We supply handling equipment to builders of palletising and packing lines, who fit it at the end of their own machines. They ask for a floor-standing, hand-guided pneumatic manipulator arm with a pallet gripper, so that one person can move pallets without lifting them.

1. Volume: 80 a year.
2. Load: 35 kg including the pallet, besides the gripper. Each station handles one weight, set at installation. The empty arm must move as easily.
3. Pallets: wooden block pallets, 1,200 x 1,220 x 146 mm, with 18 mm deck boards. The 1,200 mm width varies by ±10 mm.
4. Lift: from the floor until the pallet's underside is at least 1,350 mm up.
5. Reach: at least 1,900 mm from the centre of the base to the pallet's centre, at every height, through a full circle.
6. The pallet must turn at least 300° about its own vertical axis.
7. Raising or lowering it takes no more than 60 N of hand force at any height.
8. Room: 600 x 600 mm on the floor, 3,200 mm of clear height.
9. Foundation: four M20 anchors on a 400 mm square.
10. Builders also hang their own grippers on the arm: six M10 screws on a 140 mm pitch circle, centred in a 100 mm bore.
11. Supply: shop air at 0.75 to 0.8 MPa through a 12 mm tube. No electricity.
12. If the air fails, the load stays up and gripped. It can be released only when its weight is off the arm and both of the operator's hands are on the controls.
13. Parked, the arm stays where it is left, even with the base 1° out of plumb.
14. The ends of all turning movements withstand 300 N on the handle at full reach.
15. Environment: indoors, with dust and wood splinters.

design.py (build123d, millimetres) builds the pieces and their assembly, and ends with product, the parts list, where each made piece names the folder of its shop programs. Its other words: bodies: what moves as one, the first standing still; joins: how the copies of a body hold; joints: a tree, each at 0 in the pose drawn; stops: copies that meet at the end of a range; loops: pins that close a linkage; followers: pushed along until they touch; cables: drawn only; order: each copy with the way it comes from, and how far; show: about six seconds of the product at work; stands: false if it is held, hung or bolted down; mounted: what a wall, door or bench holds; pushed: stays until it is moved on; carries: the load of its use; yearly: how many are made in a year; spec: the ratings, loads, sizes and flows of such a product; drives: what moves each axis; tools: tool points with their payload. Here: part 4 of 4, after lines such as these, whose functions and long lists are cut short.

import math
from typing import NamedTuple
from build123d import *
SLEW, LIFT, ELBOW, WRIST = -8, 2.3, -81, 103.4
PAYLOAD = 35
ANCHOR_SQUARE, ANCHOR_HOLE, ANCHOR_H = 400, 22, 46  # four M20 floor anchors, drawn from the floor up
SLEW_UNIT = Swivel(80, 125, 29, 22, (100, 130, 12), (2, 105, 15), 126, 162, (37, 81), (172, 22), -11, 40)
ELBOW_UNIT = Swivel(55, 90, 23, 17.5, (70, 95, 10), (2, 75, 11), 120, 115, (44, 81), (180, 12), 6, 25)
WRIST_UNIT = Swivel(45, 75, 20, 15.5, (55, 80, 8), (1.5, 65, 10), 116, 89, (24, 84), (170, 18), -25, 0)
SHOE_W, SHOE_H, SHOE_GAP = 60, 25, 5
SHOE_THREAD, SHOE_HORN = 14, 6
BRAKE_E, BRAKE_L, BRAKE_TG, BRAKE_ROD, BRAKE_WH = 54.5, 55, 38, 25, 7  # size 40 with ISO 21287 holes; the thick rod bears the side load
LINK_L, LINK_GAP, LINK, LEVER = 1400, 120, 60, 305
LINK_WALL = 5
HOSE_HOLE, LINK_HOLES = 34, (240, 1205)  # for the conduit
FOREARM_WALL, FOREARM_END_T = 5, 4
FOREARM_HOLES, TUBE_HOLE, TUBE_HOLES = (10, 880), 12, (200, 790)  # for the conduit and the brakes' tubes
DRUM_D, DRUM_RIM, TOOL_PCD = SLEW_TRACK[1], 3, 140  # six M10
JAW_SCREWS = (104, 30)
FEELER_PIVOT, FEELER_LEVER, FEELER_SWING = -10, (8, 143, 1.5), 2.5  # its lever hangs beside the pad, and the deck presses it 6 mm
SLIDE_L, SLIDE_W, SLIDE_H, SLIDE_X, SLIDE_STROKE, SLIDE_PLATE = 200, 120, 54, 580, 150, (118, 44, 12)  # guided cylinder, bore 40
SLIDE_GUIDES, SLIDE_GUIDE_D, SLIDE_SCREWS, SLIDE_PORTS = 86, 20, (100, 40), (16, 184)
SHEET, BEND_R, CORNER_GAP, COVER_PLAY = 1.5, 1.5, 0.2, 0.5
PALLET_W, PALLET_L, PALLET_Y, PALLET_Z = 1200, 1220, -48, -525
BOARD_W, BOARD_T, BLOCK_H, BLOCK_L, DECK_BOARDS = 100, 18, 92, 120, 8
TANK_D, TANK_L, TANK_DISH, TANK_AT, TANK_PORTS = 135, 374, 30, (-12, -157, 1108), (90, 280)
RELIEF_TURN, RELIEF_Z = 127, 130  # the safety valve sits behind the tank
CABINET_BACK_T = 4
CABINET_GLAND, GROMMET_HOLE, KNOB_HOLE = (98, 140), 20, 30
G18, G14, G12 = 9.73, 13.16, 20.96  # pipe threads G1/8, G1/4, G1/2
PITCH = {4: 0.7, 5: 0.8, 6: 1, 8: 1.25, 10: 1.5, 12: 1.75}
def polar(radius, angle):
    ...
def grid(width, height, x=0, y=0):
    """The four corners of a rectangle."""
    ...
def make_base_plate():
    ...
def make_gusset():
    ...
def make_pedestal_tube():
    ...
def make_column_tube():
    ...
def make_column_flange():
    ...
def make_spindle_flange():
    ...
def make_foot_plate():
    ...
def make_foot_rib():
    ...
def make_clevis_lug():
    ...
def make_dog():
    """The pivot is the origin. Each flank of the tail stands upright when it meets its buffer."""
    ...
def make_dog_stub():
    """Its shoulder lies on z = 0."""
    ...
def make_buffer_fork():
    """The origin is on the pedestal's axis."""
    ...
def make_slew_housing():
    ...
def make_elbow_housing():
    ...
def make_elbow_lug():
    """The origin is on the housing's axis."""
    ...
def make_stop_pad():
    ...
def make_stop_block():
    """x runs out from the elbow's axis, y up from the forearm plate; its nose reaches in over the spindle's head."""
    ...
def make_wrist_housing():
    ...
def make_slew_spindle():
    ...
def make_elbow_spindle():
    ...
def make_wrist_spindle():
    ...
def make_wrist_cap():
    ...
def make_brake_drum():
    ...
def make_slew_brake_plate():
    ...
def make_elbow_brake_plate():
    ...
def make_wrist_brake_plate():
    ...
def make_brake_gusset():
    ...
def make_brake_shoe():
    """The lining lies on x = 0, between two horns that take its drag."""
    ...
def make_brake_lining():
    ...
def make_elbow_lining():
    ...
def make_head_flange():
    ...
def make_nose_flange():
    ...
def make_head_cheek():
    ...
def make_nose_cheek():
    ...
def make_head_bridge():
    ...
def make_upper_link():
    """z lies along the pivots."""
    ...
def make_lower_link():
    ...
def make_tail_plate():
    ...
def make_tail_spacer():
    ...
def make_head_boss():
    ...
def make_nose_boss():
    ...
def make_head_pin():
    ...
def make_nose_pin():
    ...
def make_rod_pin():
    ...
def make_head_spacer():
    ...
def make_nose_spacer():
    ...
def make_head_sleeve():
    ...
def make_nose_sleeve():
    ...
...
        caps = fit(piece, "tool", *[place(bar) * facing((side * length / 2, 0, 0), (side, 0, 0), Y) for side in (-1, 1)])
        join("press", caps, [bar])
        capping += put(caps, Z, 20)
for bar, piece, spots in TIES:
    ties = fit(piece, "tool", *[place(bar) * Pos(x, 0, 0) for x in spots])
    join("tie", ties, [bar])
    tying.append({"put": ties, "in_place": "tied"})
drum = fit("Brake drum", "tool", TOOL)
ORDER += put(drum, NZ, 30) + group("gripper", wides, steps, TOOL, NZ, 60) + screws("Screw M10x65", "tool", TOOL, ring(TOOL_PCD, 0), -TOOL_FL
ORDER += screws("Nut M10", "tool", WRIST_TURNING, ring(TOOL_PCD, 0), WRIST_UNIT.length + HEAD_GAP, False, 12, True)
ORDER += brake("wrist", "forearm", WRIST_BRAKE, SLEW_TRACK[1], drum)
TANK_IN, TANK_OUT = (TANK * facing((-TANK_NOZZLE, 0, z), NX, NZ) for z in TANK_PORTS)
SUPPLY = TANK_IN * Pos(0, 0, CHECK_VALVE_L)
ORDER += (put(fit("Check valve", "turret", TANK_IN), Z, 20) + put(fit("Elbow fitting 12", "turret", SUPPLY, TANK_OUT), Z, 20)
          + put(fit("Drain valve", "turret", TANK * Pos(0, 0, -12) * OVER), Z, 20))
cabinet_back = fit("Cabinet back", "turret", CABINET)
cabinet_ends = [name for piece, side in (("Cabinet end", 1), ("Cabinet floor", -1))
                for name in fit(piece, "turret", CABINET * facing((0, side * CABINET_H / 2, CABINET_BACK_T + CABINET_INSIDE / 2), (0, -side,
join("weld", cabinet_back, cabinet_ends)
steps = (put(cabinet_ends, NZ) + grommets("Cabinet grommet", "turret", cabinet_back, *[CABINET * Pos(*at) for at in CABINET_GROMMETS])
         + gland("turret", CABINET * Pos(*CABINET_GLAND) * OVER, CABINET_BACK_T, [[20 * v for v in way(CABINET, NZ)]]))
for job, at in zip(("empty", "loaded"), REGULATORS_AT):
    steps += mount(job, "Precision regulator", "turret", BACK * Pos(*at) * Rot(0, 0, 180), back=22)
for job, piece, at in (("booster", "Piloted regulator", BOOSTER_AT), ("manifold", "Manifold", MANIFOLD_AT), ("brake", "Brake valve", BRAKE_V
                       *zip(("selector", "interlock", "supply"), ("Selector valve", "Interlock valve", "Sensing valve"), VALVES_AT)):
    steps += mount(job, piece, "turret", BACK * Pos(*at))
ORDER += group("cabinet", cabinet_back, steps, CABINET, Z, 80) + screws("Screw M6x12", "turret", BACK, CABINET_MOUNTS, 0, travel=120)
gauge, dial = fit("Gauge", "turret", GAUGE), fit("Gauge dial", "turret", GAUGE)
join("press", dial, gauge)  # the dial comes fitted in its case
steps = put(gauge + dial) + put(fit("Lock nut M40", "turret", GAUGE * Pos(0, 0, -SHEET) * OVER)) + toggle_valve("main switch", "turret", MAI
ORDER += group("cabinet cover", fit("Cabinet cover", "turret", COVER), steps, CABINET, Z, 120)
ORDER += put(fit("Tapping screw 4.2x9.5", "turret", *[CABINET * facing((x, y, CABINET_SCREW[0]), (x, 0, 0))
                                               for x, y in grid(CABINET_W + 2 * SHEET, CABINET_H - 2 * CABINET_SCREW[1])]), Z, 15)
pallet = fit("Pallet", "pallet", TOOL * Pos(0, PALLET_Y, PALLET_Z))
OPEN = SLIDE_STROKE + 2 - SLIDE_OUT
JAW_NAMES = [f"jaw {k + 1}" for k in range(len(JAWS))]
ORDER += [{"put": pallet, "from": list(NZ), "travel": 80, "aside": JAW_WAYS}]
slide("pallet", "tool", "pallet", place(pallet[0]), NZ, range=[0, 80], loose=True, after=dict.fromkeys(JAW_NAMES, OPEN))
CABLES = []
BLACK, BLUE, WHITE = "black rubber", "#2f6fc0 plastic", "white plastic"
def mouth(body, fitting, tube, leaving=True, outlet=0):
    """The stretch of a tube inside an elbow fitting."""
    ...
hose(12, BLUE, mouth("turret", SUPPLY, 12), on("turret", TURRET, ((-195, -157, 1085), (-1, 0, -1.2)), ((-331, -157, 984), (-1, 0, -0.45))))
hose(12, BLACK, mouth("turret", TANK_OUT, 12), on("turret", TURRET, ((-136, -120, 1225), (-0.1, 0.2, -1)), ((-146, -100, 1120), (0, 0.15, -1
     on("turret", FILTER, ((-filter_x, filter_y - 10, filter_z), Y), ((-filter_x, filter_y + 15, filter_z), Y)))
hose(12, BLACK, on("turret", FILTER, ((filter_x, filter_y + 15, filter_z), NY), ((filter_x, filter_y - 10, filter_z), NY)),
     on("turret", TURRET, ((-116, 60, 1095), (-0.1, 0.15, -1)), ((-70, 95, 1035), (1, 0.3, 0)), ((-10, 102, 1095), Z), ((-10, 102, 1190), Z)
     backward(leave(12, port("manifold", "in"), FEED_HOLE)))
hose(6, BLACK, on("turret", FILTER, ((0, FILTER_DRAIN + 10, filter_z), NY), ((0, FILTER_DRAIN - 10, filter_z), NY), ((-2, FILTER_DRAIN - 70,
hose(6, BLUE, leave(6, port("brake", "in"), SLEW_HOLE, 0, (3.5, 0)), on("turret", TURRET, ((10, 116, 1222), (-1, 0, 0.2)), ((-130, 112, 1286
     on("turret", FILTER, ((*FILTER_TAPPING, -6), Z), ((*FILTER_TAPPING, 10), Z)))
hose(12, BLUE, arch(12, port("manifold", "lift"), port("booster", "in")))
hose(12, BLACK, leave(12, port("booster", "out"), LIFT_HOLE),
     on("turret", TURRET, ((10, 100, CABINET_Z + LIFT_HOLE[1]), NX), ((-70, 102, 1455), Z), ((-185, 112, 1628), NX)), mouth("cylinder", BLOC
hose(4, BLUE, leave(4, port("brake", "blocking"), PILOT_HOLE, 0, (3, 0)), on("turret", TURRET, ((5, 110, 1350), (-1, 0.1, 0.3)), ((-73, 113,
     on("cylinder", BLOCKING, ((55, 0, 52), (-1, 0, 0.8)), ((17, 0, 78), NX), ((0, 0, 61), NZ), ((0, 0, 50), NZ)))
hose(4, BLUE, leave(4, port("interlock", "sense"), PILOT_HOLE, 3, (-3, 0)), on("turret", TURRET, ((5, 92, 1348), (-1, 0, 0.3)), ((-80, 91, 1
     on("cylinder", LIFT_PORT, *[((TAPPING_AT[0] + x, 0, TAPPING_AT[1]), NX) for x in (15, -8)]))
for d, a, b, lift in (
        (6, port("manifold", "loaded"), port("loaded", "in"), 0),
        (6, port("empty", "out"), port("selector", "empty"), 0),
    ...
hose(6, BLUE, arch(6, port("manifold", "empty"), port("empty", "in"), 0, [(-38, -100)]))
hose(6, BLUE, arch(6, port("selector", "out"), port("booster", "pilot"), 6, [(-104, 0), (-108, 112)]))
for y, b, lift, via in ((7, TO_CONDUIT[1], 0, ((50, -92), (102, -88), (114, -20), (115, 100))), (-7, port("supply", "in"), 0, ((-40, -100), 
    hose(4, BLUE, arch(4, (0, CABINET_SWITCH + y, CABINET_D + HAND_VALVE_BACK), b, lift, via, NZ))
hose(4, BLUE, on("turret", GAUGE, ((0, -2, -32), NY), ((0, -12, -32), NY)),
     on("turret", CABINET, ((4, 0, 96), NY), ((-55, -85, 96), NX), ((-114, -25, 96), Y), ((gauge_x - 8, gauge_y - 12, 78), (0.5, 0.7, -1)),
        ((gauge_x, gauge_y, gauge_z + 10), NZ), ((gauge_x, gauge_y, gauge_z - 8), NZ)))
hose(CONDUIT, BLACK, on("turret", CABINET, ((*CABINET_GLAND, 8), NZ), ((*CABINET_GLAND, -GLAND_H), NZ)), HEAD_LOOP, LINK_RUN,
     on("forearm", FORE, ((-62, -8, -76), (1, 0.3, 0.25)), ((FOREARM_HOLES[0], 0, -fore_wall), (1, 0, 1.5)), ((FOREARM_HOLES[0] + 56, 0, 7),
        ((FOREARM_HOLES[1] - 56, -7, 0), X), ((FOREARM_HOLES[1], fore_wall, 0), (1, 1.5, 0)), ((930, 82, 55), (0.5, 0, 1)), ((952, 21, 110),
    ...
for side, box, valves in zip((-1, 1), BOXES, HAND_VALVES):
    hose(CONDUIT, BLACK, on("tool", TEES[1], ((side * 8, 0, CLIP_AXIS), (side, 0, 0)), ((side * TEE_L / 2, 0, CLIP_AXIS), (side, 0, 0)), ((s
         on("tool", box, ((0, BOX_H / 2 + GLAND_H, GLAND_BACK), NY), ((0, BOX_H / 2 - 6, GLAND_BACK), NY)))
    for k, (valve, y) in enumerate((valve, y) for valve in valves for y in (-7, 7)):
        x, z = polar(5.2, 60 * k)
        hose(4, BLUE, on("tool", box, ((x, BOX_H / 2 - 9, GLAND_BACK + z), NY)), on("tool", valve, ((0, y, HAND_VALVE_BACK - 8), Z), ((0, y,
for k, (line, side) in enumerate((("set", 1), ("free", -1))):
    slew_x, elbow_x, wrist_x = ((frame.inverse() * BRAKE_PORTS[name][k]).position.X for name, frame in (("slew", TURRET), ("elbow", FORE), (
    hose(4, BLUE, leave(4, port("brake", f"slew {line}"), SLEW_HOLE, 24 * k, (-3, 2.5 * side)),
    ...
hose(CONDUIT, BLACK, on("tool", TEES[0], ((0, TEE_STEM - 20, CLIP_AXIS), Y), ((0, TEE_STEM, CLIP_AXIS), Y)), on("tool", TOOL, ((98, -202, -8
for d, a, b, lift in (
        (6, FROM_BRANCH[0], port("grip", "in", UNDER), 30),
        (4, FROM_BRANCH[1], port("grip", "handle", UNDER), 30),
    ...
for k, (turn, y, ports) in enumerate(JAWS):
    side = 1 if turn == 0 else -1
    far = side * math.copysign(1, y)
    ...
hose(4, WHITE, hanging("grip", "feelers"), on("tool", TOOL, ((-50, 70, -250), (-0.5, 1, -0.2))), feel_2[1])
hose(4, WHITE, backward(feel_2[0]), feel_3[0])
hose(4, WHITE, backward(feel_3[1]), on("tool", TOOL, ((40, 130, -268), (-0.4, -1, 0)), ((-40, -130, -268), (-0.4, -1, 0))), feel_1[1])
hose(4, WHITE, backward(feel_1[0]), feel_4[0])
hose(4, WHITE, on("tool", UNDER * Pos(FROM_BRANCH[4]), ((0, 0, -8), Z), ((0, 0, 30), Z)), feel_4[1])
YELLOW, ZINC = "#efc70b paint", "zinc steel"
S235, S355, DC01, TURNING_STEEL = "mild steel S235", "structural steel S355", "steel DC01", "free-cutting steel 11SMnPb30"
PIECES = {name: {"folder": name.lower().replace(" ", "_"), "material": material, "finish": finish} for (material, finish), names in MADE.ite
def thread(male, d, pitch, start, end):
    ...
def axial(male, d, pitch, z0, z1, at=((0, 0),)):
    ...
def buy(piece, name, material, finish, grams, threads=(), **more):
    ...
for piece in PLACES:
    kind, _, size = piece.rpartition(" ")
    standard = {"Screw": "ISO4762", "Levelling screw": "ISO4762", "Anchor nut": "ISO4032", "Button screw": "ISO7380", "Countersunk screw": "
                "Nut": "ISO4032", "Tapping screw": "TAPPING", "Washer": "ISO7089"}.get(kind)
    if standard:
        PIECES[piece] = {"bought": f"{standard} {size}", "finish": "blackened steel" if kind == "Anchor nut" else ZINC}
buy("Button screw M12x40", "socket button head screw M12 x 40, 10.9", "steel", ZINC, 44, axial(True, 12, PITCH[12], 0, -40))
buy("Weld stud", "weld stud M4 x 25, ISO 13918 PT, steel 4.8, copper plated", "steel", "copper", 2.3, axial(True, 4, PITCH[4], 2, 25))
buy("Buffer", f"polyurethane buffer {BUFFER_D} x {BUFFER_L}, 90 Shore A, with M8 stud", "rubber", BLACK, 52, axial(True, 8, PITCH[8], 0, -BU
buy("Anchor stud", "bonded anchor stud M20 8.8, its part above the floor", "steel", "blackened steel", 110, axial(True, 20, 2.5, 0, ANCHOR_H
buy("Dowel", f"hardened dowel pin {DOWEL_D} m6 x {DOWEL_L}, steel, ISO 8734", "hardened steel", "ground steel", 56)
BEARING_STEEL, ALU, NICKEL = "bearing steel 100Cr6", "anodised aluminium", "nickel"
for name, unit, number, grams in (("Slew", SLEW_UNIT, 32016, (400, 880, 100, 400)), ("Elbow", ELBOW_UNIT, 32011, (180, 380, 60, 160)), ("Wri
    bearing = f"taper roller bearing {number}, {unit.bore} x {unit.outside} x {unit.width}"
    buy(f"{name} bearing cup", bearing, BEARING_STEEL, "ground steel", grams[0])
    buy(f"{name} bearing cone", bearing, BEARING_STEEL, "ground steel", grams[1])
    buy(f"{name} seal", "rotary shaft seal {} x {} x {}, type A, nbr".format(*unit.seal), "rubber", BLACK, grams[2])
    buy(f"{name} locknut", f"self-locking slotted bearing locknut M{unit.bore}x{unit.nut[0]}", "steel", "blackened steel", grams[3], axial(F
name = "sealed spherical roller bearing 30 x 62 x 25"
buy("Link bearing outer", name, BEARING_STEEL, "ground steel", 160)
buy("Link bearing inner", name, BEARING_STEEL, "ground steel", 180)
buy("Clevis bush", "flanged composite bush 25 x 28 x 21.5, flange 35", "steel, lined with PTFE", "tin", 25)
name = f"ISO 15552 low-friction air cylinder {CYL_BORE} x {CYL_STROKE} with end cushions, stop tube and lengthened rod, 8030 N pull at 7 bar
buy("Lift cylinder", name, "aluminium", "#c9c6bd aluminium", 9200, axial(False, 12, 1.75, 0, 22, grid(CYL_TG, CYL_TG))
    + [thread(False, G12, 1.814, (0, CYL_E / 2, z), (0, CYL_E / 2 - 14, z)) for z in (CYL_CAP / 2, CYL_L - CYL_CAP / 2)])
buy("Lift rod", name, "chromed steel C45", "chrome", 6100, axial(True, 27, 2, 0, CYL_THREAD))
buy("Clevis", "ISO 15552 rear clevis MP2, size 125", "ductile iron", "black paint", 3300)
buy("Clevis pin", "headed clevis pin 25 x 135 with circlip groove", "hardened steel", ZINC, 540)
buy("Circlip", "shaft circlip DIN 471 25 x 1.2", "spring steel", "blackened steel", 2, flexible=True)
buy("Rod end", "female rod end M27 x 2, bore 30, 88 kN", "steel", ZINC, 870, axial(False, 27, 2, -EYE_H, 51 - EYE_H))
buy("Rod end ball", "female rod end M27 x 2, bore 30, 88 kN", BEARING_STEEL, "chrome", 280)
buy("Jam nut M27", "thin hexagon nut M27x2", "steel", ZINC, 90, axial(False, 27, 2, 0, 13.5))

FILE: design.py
name = "double-acting stopper air cylinder 40 x 10, round 25 rod with M12 end, 150 N advancing spring, 1090 N at 7.5 bar"
buy("Brake cylinder", name, "aluminium", ALU, 310, axial(False, 6, 1, 0, BRAKE_THREAD, grid(BRAKE_TG, BRAKE_TG))
    + [thread(False, G18, 0.907, (0, BRAKE_E / 2, z), (0, BRAKE_E / 2 - 7.5, z)) for z in BRAKE_PORTS_Z])
buy("Brake rod", name, "chromed steel", "chrome", 200, axial(True, 12, PITCH[12], BRAKE_L + BRAKE_WH, BRAKE_L + BRAKE_WH + SHOE_THREAD - 1))
name = "guided three-rod air cylinder 40 x 150, 1 to 10 bar, 148 N pull at 1.4 bar"
buy("Jaw cylinder", name, "aluminium", ALU, 2300, axial(False, 8, 1.25, SLIDE_H / 2, SLIDE_H / 2 - 12, SLIDE_TOP_HOLES)
    + axial(False, G18, 0.907, SLIDE_H / 2, SLIDE_H / 2 - 6.5, [(-x, 0) for x in SLIDE_PORTS]))
buy("Jaw slide", name, "chromed steel", "chrome", 2000, [thread(False, 8, 1.25, (SLIDE_PLATE[2], y, z), (0, y, z)) for y, z in grid(*JAW_SCREWS)])
buy("Elbow fitting 4", "push-in elbow G1/8, 4 mm tube, 10 bar", "brass", NICKEL, 13, axial(True, G18, 0.907, 0, -6))
buy("Twin elbow 4", "push-in double elbow G1/8, two 4 mm tubes, 10 bar", "brass", NICKEL, 20, axial(True, G18, 0.907, 0, -6))
buy("Elbow fitting 6", "push-in elbow G1/8, 6 mm tube, 10 bar", "brass", NICKEL, 14, axial(True, G18, 0.907, 0, -6))
buy("Elbow fitting 12", "push-in elbow G1/2, 12 mm tube, 10 bar", "brass", NICKEL, 70, axial(True, G12, 1.814, 0, -9))
buy("Blocking valve", "pilot-operated blocking valve G1/2, 12 mm tube", "brass", NICKEL, 190, axial(True, G12, 1.814, 0, -9))
for piece, name in (("Check valve", "non-return valve G1/2, male to female"), ("Pressure tapping", "adapter G1/2, male to female, with a side port for 4 mm tube")):
    buy(piece, name, "brass", NICKEL, 85, axial(True, G12, 1.814, 0, -10) + axial(False, G12, 1.814, CHECK_VALVE_L, CHECK_VALVE_L - 11))
buy("Silencer", "sintered silencer G1/2", "sintered bronze", "brass", 45, axial(True, G12, 1.814, 0, -9))
buy("Air tank", "air receiver 4 litres, 10 bar, with weld-on feet", S235, YELLOW, 4200,
    [thread(False, G12, 1.814, (-TANK_NOZZLE, 0, z), (14 - TANK_NOZZLE, 0, z)) for z in TANK_PORTS] + axial(False, G14, 1.337, -12, 0)
    + [thread(False, G14, 1.337, *[(*polar(RELIEF_NOZZLE - deep, RELIEF_TURN), RELIEF_Z) for deep in (0, 12)])])
buy("Safety valve", "safety relief valve G1/4, opens at 9 bar", "brass", "brass", 55, axial(True, G14, 1.337, 0, -9))
buy("Drain valve", "mini ball valve G1/4, drain", "brass", NICKEL, 70, axial(True, G14, 1.337, 0, -9))
buy("Filter regulator", "filter regulator 40 um, G1/2 size, with branch module and lockable shut-off, 12 mm tube", "aluminium", "light grey paint", 620)
buy("Piloted regulator", "air-piloted relieving precision regulator with exhaust throttle, 12 mm tube", "aluminium", ALU, 480)
buy("Precision regulator", "precision regulator 0.1 to 8 bar, 6 mm tube", "aluminium", "light grey paint", 300)
buy("Selector valve", "3/2 air-piloted valve, spring return, any port may be fed, 6 mm tube", "aluminium", ALU, 120)
buy("Clamp valve", "5/3 air-piloted valve, exhaust centre, 6 mm tube", "aluminium", ALU, 120)
buy("Brake valve", "5/2 air-piloted valve, spring return, on a distributor base for 4 mm tubes", "aluminium", ALU, 240)
buy("Sensing valve", "3/2 pressure-sensing valve, opens above its setting, 4 mm tube", "aluminium", "dark grey paint", 120)
buy("Interlock valve", "3/2 pressure-sensing valve, shuts above its setting, with gauge port, 4 mm tube", "aluminium", "dark grey paint", 120)
buy("Manifold", "air manifold, two 12 mm, three 6 mm and one 4 mm tube", "aluminium", ALU, 220)
buy("Jaw manifold", "air manifold with two pilot check valves, ten 6 mm tubes", "aluminium", ALU, 230)
buy("Jaw regulator", "preset pressure regulator 1.4 bar, 6 mm tube, with two through ports for 4 mm", "aluminium", "light grey paint", 120)
name = "3/2 lever air valve, normally shut, spring return, long flat lever, 4 mm tube, ports left or right"
buy("Feeler valve", name, "aluminium", "dark grey paint", 50)
buy("Mirrored feeler valve", name, "aluminium", "dark grey paint", 50)
buy("Feeler lever", name, "stainless steel", "stainless steel", 14)
for fixed, moving, name in (("Toggle valve", "Toggle lever", "3/2 toggle switch air valve, panel M12"), ("Paddle valve", "Paddle stem", "3/2 rotary switch air valve, spring return, panel M12")):
    buy(fixed, name, "brass", NICKEL, 60, axial(True, 12, 1, -SHEET, 10))
    buy(moving, name, "brass", "chrome", 2.7 if moving == "Toggle lever" else 4.2)
buy("Paddle lever", "paddle handle for a 6 mm splined stem", "zinc", "chrome", 25)
buy("Panel nut M12", "hex lock nut M12x1, 15 across flats, 2.5 high", "brass", NICKEL, 2, axial(False, 12, 1, 0, 2.5))
buy("Lock nut M32", "hex lock nut M32x1.5, 36 across flats, 4 high", "brass", NICKEL, 11, axial(False, 32, 1.5, 0, 4))
buy("Lock nut M40", "hex lock nut M40x1.5, 46 across flats, 5 high", "brass", NICKEL, 24, axial(False, 40, 1.5, 0, 5))
buy("Gauge", "panel pressure gauge 40, 0 to 10 bar", "steel", "chrome", 80, axial(True, 40, 1.5, 0, -26))
buy("Gauge dial", "panel pressure gauge 40, 0 to 10 bar", "aluminium", "white paint", 3)
buy("Conduit gland", "conduit gland M32x1.5 for 20 mm conduit", "PA6", "black plastic", 34, axial(True, 32, 1.5, 0, -11))
buy("Cabinet grommet", "rubber grommet 20 x 15, 4 mm panel", "rubber", BLACK, 1.4)
buy("Conduit grommet", "rubber grommet 34 x 31, 5 mm panel", "rubber", BLACK, 2)
buy("Tube grommet", "rubber grommet 12 x 9, 5 mm panel", "rubber", BLACK, 0.7)
buy("Rivet nut", "blind rivet nut M5, flat head, sheet 3-5.5, steel", "steel", ZINC, 2.2, axial(False, 5, PITCH[5], -9, -14.5))
buy("Conduit clip", "conduit holder for 20 mm conduit", "PA6", "black plastic", 20)
buy("Conduit tee", "hinged T-piece for 20 mm conduit, with fixing hole", "PA6", "black plastic", 35)
buy("Bracket", "die-cast corner bracket 40 x 40 for slot 8 profile", "aluminium", "aluminium", 55)
buy("Slot nut", "T-slot nut for profile, slot 8, M8, steel", "mild steel", ZINC, 12.6, axial(False, 8, 1.25, 1.2, -6.4))
buy("End cap 40", "profile end cap 40 x 40 with barbed peg", "PA6-GF30", "black plastic", 8)
buy("End cap 80", "profile end cap 40 x 80 with barbed pegs", "PA6-GF30", "black plastic", 16)
buy("Tie 40", "cable tie 4.8 x 250, nylon", "PA6", "white plastic", 1.3, flexible=True)
buy("Tie 80", "cable tie 4.8 x 300, nylon", "PA6", "white plastic", 1.7, flexible=True)
buy("Pallet", "wooden block pallet 1200 x 1220", "pine", "pine", 20000, prop=True)


def copies(piece, shape):
    return [at * shape for at in PLACES[piece]]


if __name__ == "__main__":
    assembly = Compound(children=[
        *copies("Base plate", make_base_plate()),  # Base plate
        *copies("Pedestal tube", make_pedestal_tube()),  # Pedestal tube
        *copies("Gusset", make_gusset()),  # Gusset
        *copies("Column flange", make_column_flange()),  # Column flange
        *copies("Dog stub", make_dog_stub()),  # Dog stub
        *copies("Buffer fork", make_buffer_fork()),  # Buffer fork
        *copies("Buffer", make_buffer()),  # Buffer
        *copies("Dog", make_dog()),  # Dog
        *copies("Anchor stud", make_anchor_stud()),  # Anchor stud
        *copies("Levelling screw M12x60", make_cap_screw(12, 60)),  # Levelling screw M12x60
        *copies("Washer M20", make_washer(21, 37, 3)),  # Washer M20
        *copies("Anchor nut M20", make_nut(20, 30, 18)),  # Anchor nut M20
        *copies("Slew housing", make_slew_housing()),  # Slew housing
        *copies("Slew spindle", make_slew_spindle()),  # Slew spindle
        *copies("Slew bearing cup", make_cup(SLEW_UNIT)),  # Slew bearing cup
        *copies("Slew bearing cone", make_cone(SLEW_UNIT)),  # Slew bearing cone
        *copies("Slew seal", make_seal(SLEW_UNIT)),  # Slew seal
        *copies("Slew locknut", make_locknut(SLEW_UNIT)),  # Slew locknut
        *copies("Screw M12x35", make_cap_screw(12, 35)),  # Screw M12x35
        *copies("Spindle flange", make_spindle_flange()),  # Spindle flange
        *copies("Foot plate", make_foot_plate()),  # Foot plate
        *copies("Column tube", make_column_tube()),  # Column tube
        *copies("Foot rib", make_foot_rib()),  # Foot rib
        *copies("Clevis lug", make_clevis_lug()),  # Clevis lug
        *copies("Slew brake plate", make_slew_brake_plate()),  # Slew brake plate
        *copies("Saddle", make_saddle()),  # Saddle
        *copies("Filter panel", make_filter_panel()),  # Filter panel
        *copies("Air tank", make_tank()),  # Air tank
        *copies("Clevis bush", make_bush()),  # Clevis bush
        *copies("Button screw M12x40", make_button_screw(12, 40)),  # Button screw M12x40
        *copies("Nut M12", make_nut(12, 18, 10.8)),  # Nut M12
        *copies("Safety valve", make_safety_valve()),  # Safety valve
        *copies("Filter regulator", make_filter_regulator()),  # Filter regulator
        *copies("Screw M4x10", make_cap_screw(4, 10)),  # Screw M4x10
        *copies("Brake cylinder", make_brake_cylinder()),  # Brake cylinder
        *copies("Brake rod", make_brake_rod()),  # Brake rod
        *copies("Brake shoe", make_brake_shoe()),  # Brake shoe
        *copies("Brake lining", make_brake_lining()),  # Brake lining
        *copies("Elbow lining", make_elbow_lining()),  # Elbow lining
        *copies("Elbow fitting 4", make_elbow_fitting(G18, 4)),  # Elbow fitting 4
        *copies("Twin elbow 4", make_elbow_fitting(G18, 4, 2)),  # Twin elbow 4
        *copies("Elbow fitting 6", make_elbow_fitting(G18, 6)),  # Elbow fitting 6
        *copies("Washer M6", make_washer(6.4, 12, 1.6)),  # Washer M6
        *copies("Screw M6x25", make_cap_screw(6, 25)),  # Screw M6x25
        *copies("Head flange", make_head_flange()),  # Head flange
        *copies("Head cheek", make_head_cheek()),  # Head cheek
        *copies("Head bridge", make_head_bridge()),  # Head bridge
        *copies("Stop pad", make_stop_pad()),  # Stop pad
        *copies("Lower link", make_lower_link()),  # Lower link
        *copies("Head boss", make_head_boss()),  # Head boss
        *copies("Nose boss", make_nose_boss()),  # Nose boss
        *copies("Conduit grommet", make_grommet(HOSE_HOLE, 31, LINK_WALL)),  # Conduit grommet
        *copies("Head pin", make_head_pin()),  # Head pin
        *copies("Head spacer", make_head_spacer()),  # Head spacer
        *copies("Link bearing outer", make_link_bearing_outer()),  # Link bearing outer
        *copies("Link bearing inner", make_link_bearing_inner()),  # Link bearing inner
        *copies("Head sleeve", make_head_sleeve()),  # Head sleeve
        *copies("Nose sleeve", make_nose_sleeve()),  # Nose sleeve
        *copies("Pivot cap", make_pivot_cap()),  # Pivot cap
        *copies("Countersunk screw M10x30", make_countersunk_screw(10, 30)),  # Countersunk screw M10x30
        *copies("Nose pin", make_nose_pin()),  # Nose pin
        *copies("Nose spacer", make_nose_spacer()),  # Nose spacer
        *copies("Upper link", make_upper_link()),  # Upper link
        *copies("Tail plate", make_tail_plate()),  # Tail plate
        *copies("Tail spacer", make_tail_spacer()),  # Tail spacer
        *copies("Lift cylinder", make_lift_cylinder()),  # Lift cylinder
        *copies("Lift rod", make_lift_rod()),  # Lift rod
        *copies("Rod end", make_rod_end()),  # Rod end
        *copies("Rod end ball", make_rod_end_ball()),  # Rod end ball
        *copies("Clevis", make_clevis()),  # Clevis
        *copies("Jam nut M27", make_nut(27, 41, 13.5)),  # Jam nut M27
        *copies("Pressure tapping", make_tapping()),  # Pressure tapping
        *copies("Blocking valve", make_blocking_valve()),  # Blocking valve
        *copies("Silencer", make_silencer()),  # Silencer
        *copies("Clevis pin", make_clevis_pin()),  # Clevis pin
        *copies("Circlip", make_circlip()),  # Circlip
        *copies("Eye spacer", make_eye_spacer()),  # Eye spacer
        *copies("Rod pin", make_rod_pin()),  # Rod pin
        *copies("Rod cap", make_rod_cap()),  # Rod cap
        *copies("Nose flange", make_nose_flange()),  # Nose flange
        *copies("Nose cheek", make_nose_cheek()),  # Nose cheek
        *copies("Elbow housing", make_elbow_housing()),  # Elbow housing
        *copies("Elbow spindle", make_elbow_spindle()),  # Elbow spindle
        *copies("Elbow bearing cup", make_cup(ELBOW_UNIT)),  # Elbow bearing cup
        *copies("Elbow bearing cone", make_cone(ELBOW_UNIT)),  # Elbow bearing cone
        *copies("Elbow seal", make_seal(ELBOW_UNIT)),  # Elbow seal
        *copies("Elbow locknut", make_locknut(ELBOW_UNIT)),  # Elbow locknut
        *copies("Screw M10x40", make_cap_screw(10, 40)),  # Screw M10x40
        *copies("Nut M10", make_nut(10, 16, 8.4)),  # Nut M10
        *copies("Forearm", make_forearm()),  # Forearm
        *copies("Forearm plate", make_forearm_plate()),  # Forearm plate
        *copies("Forearm end", make_forearm_end()),  # Forearm end
        *copies("Forearm rib", make_forearm_rib()),  # Forearm rib
        *copies("Wrist housing", make_wrist_housing()),  # Wrist housing
        *copies("Elbow brake plate", make_elbow_brake_plate()),  # Elbow brake plate
        *copies("Wrist brake plate", make_wrist_brake_plate()),  # Wrist brake plate
        *copies("Brake gusset", make_brake_gusset()),  # Brake gusset
        *copies("Wrist lug", make_wrist_lug()),  # Wrist lug
        *copies("Wrist spindle", make_wrist_spindle()),  # Wrist spindle
        *copies("Wrist bearing cup", make_cup(WRIST_UNIT)),  # Wrist bearing cup
        *copies("Wrist bearing cone", make_cone(WRIST_UNIT)),  # Wrist bearing cone
        *copies("Wrist seal", make_seal(WRIST_UNIT)),  # Wrist seal
        *copies("Wrist locknut", make_locknut(WRIST_UNIT)),  # Wrist locknut
        *copies("Dowel", make_dowel()),  # Dowel
        *copies("Tube grommet", make_grommet(TUBE_HOLE, 9, FOREARM_WALL)),  # Tube grommet
        *copies("Wrist cap", make_wrist_cap()),  # Wrist cap
        *copies("Button screw M6x20", make_button_screw(6, 20)),  # Button screw M6x20
        *copies("Screw M10x35", make_cap_screw(10, 35)),  # Screw M10x35
        *copies("Elbow lug", make_elbow_lug()),  # Elbow lug
        *copies("Stop block", make_stop_block()),  # Stop block
        *copies("Tool plate", make_tool_plate()),  # Tool plate
        *copies("Tool post", make_tool_post()),  # Tool post
        *copies("Tool flange", make_tool_flange()),  # Tool flange
        *copies("Handle beam", make_handle_beam()),  # Handle beam
        *copies("Handle half", make_handle_half()),  # Handle half
        *copies("Button screw M8x10", make_button_screw(8, 10)),  # Button screw M8x10
        *copies("Left box", make_left_box()),  # Left box
        *copies("Handle stub", make_handle_stub()),  # Handle stub
        *copies("Paddle valve", make_hand_valve(False)),  # Paddle valve
        *copies("Paddle stem", make_paddle_stem()),  # Paddle stem
        *copies("Paddle lever", make_paddle()),  # Paddle lever
        *copies("Panel nut M12", make_nut(12, 15, 2.5)),  # Panel nut M12
        *copies("Toggle valve", make_hand_valve(True)),  # Toggle valve
        *copies("Toggle lever", make_toggle()),  # Toggle lever
        *copies("Conduit gland", make_gland()),  # Conduit gland
        *copies("Lock nut M32", make_nut(32, 36, 4)),  # Lock nut M32
        *copies("Box lid", make_box_lid()),  # Box lid
        *copies("Tapping screw 4.2x9.5", make_tapping_screw(9.5)),  # Tapping screw 4.2x9.5
        *copies("Right box", make_right_box()),  # Right box
        *copies("Rivet nut", make_rivet_nut()),  # Rivet nut
        *copies("Conduit clip", make_conduit_clip()),  # Conduit clip
        *copies("Conduit tee", make_conduit_tee()),  # Conduit tee
        *copies("Button screw M5x20", make_button_screw(5, 20)),  # Button screw M5x20
        *copies("Jaw manifold", make_air_unit("Jaw manifold")),  # Jaw manifold
        *copies("Jaw regulator", make_air_unit("Jaw regulator")),  # Jaw regulator
        *copies("Sensing valve", make_air_unit("Sensing valve")),  # Sensing valve
        *copies("Short profile", make_short_profile()),  # Short profile
        *copies("Long profile", make_long_profile()),  # Long profile
        *copies("Wide profile", make_wide_profile()),  # Wide profile
        *copies("Bracket", make_bracket()),  # Bracket
        *copies("Slot nut", make_slot_nut()),  # Slot nut
        *copies("Screw M8x16", make_cap_screw(8, 16)),  # Screw M8x16
        *copies("Washer M8", make_washer(8.4, 16, 1.6)),  # Washer M8
        *copies("Screw M8x20", make_cap_screw(8, 20)),  # Screw M8x20
        *copies("Jaw cylinder", make_jaw_cylinder()),  # Jaw cylinder
        *copies("Jaw slide", make_jaw_slide()),  # Jaw slide
        *copies("Jaw plate", make_jaw_plate()),  # Jaw plate
        *copies("Jaw pad", make_jaw_pad()),  # Jaw pad
        *copies("Jaw lip", make_jaw_lip()),  # Jaw lip
        *copies("Weld stud", make_weld_stud()),  # Weld stud
        *copies("Feeler valve", make_feeler_valve()),  # Feeler valve
        *copies("Mirrored feeler valve", make_feeler_valve(-1)),  # Mirrored feeler valve
        *copies("Feeler lever", make_feeler_lever()),  # Feeler lever
        *copies("Nut M4", make_nut(4, 7, 3.2)),  # Nut M4
        *copies("Cylinder adapter", make_cylinder_adapter()),  # Cylinder adapter
        *copies("Countersunk screw M8x25", make_countersunk_screw(8, 25)),  # Countersunk screw M8x25
        *copies("Screw M8x25", make_cap_screw(8, 25)),  # Screw M8x25
        *copies("End cap 40", make_end_cap(1)),  # End cap 40
        *copies("End cap 80", make_end_cap(2)),  # End cap 80
        *copies("Tie 40", make_tie(1)),  # Tie 40
        *copies("Tie 80", make_tie(2)),  # Tie 80
        *copies("Brake drum", make_brake_drum()),  # Brake drum
        *copies("Screw M10x65", make_cap_screw(10, 65)),  # Screw M10x65
        *copies("Check valve", make_check_valve()),  # Check valve
        *copies("Elbow fitting 12", make_elbow_fitting(G12, 12)),  # Elbow fitting 12
        *copies("Drain valve", make_drain_valve()),  # Drain valve
        *copies("Cabinet back", make_cabinet_back()),  # Cabinet back
        *copies("Cabinet end", make_cabinet_end()),  # Cabinet end
        *copies("Cabinet floor", make_cabinet_floor()),  # Cabinet floor
        *copies("Cabinet grommet", make_grommet(GROMMET_HOLE, 15, CABINET_BACK_T)),  # Cabinet grommet
        *copies("Piloted regulator", make_air_unit("Piloted regulator")),  # Piloted regulator
        *copies("Manifold", make_air_unit("Manifold")),  # Manifold
        *copies("Precision regulator", make_regulator()),  # Precision regulator
        *copies("Selector valve", make_air_unit("Selector valve")),  # Selector valve
        *copies("Interlock valve", make_air_unit("Interlock valve")),  # Interlock valve
        *copies("Clamp valve", make_air_unit("Clamp valve")),  # Clamp valve
        *copies("Brake valve", make_air_unit("Brake valve")),  # Brake valve
        *copies("Screw M6x12", make_cap_screw(6, 12)),  # Screw M6x12
        *copies("Gauge", make_gauge()),  # Gauge
        *copies("Gauge dial", make_gauge_dial()),  # Gauge dial
        *copies("Lock nut M40", make_nut(40, 46, 5)),  # Lock nut M40
        *copies("Cabinet cover", make_cabinet_cover()),  # Cabinet cover
        *copies("Pallet", make_pallet()),  # Pallet
    ])

SET_DOWN = math.degrees(math.asin((polar(LINK_L, LIFT)[1] - place(pallet[0]).position.Z + 3 * BOARD_T + BLOCK_H + 1) / LINK_L)) - LIFT  # the pallet is on the floor

RELEASE = {"balance toggle": 2 * TOGGLE_TILT, "clamp toggle": 2 * TOGGLE_TILT, "left paddle": PADDLE_TURN, "right paddle": PADDLE_TURN,
           **dict.fromkeys(JAW_NAMES, OPEN), **{f"{name} feeler": FEELER_SWING for name in FEELERS}}
PARK = {"brake toggle": 2 * TOGGLE_TILT, **{f"{name} brake": SHOE_GAP for name in BRAKE_PORTS}}

product = {
    "name": "Pneumatic pallet handling manipulator",
    "yearly": 80,
    "pieces": PIECES,
    "bodies": BODIES,
    "joins": JOINS,
    "joints": JOINTS,
    "stops": STOPS,
    "loops": [{"between": ["lower link", "nose"], "at": point(NOSE, (0, 0, -LINK_GAP)), "axis": way(NOSE, NY)},
              {"between": ["rod", "upper arm"], "at": point(ROD_AXIS), "axis": way(UPPER, NY)}],
    "followers": [{"joint": "dog", "between": dog + slew_brake_plate, "pushed": True}],
    "drives": DRIVES,
    "tools": [{"on": tool_flange[0], "at": point(TOOL, (0, 0, PALLET_Z)), "payload_kg": PAYLOAD}],
    "cables": CABLES,
    "order": ORDER,
    "show": [{"move": {"lift": 22, "elbow": 45, "wrist": -30}, "seconds": 1.3},
             {"move": {"slew": 70, "elbow": 95, "wrist": 40}, "seconds": 1.5},
             {"move": {"lift": round(SET_DOWN, 1)}, "seconds": 1.4},
             {"move": RELEASE, "seconds": 0.7},
             {"move": dict.fromkeys(RELEASE, 0), "seconds": 0.7},
             {"move": {"lift": 0}, "seconds": 0.9},
             {"move": {"slew": 0, "elbow": 0, "wrist": 0}, "seconds": 1.3},
             {"move": PARK, "seconds": 0.3}],
    "stands": False,
    "mounted": base_plate + anchors,
    "carries": [{"on": pallet, "newtons": 10 * PAYLOAD}],
    "spec": {
        "grams": 335000,
        "mates": [[base_plate[0], f"holes {ANCHOR_SQUARE}"], [drum[0], f"PCD {TOOL_PCD}"]],
        "loads": [{"joint": "slew", "newton_metres": 990}, {"joint": "elbow", "newton_metres": 570}, {"joint": "wrist", "newton_metres": 280}],  # 300 N on the handle, against the stops
        "flows": [{"of": "air", "bar": 8, "bore": 8, "in": mouth("turret", SUPPLY, 12)[0][1], "out": mouth("turret", TANK_OUT, 12)[0][1]}],
    },
}
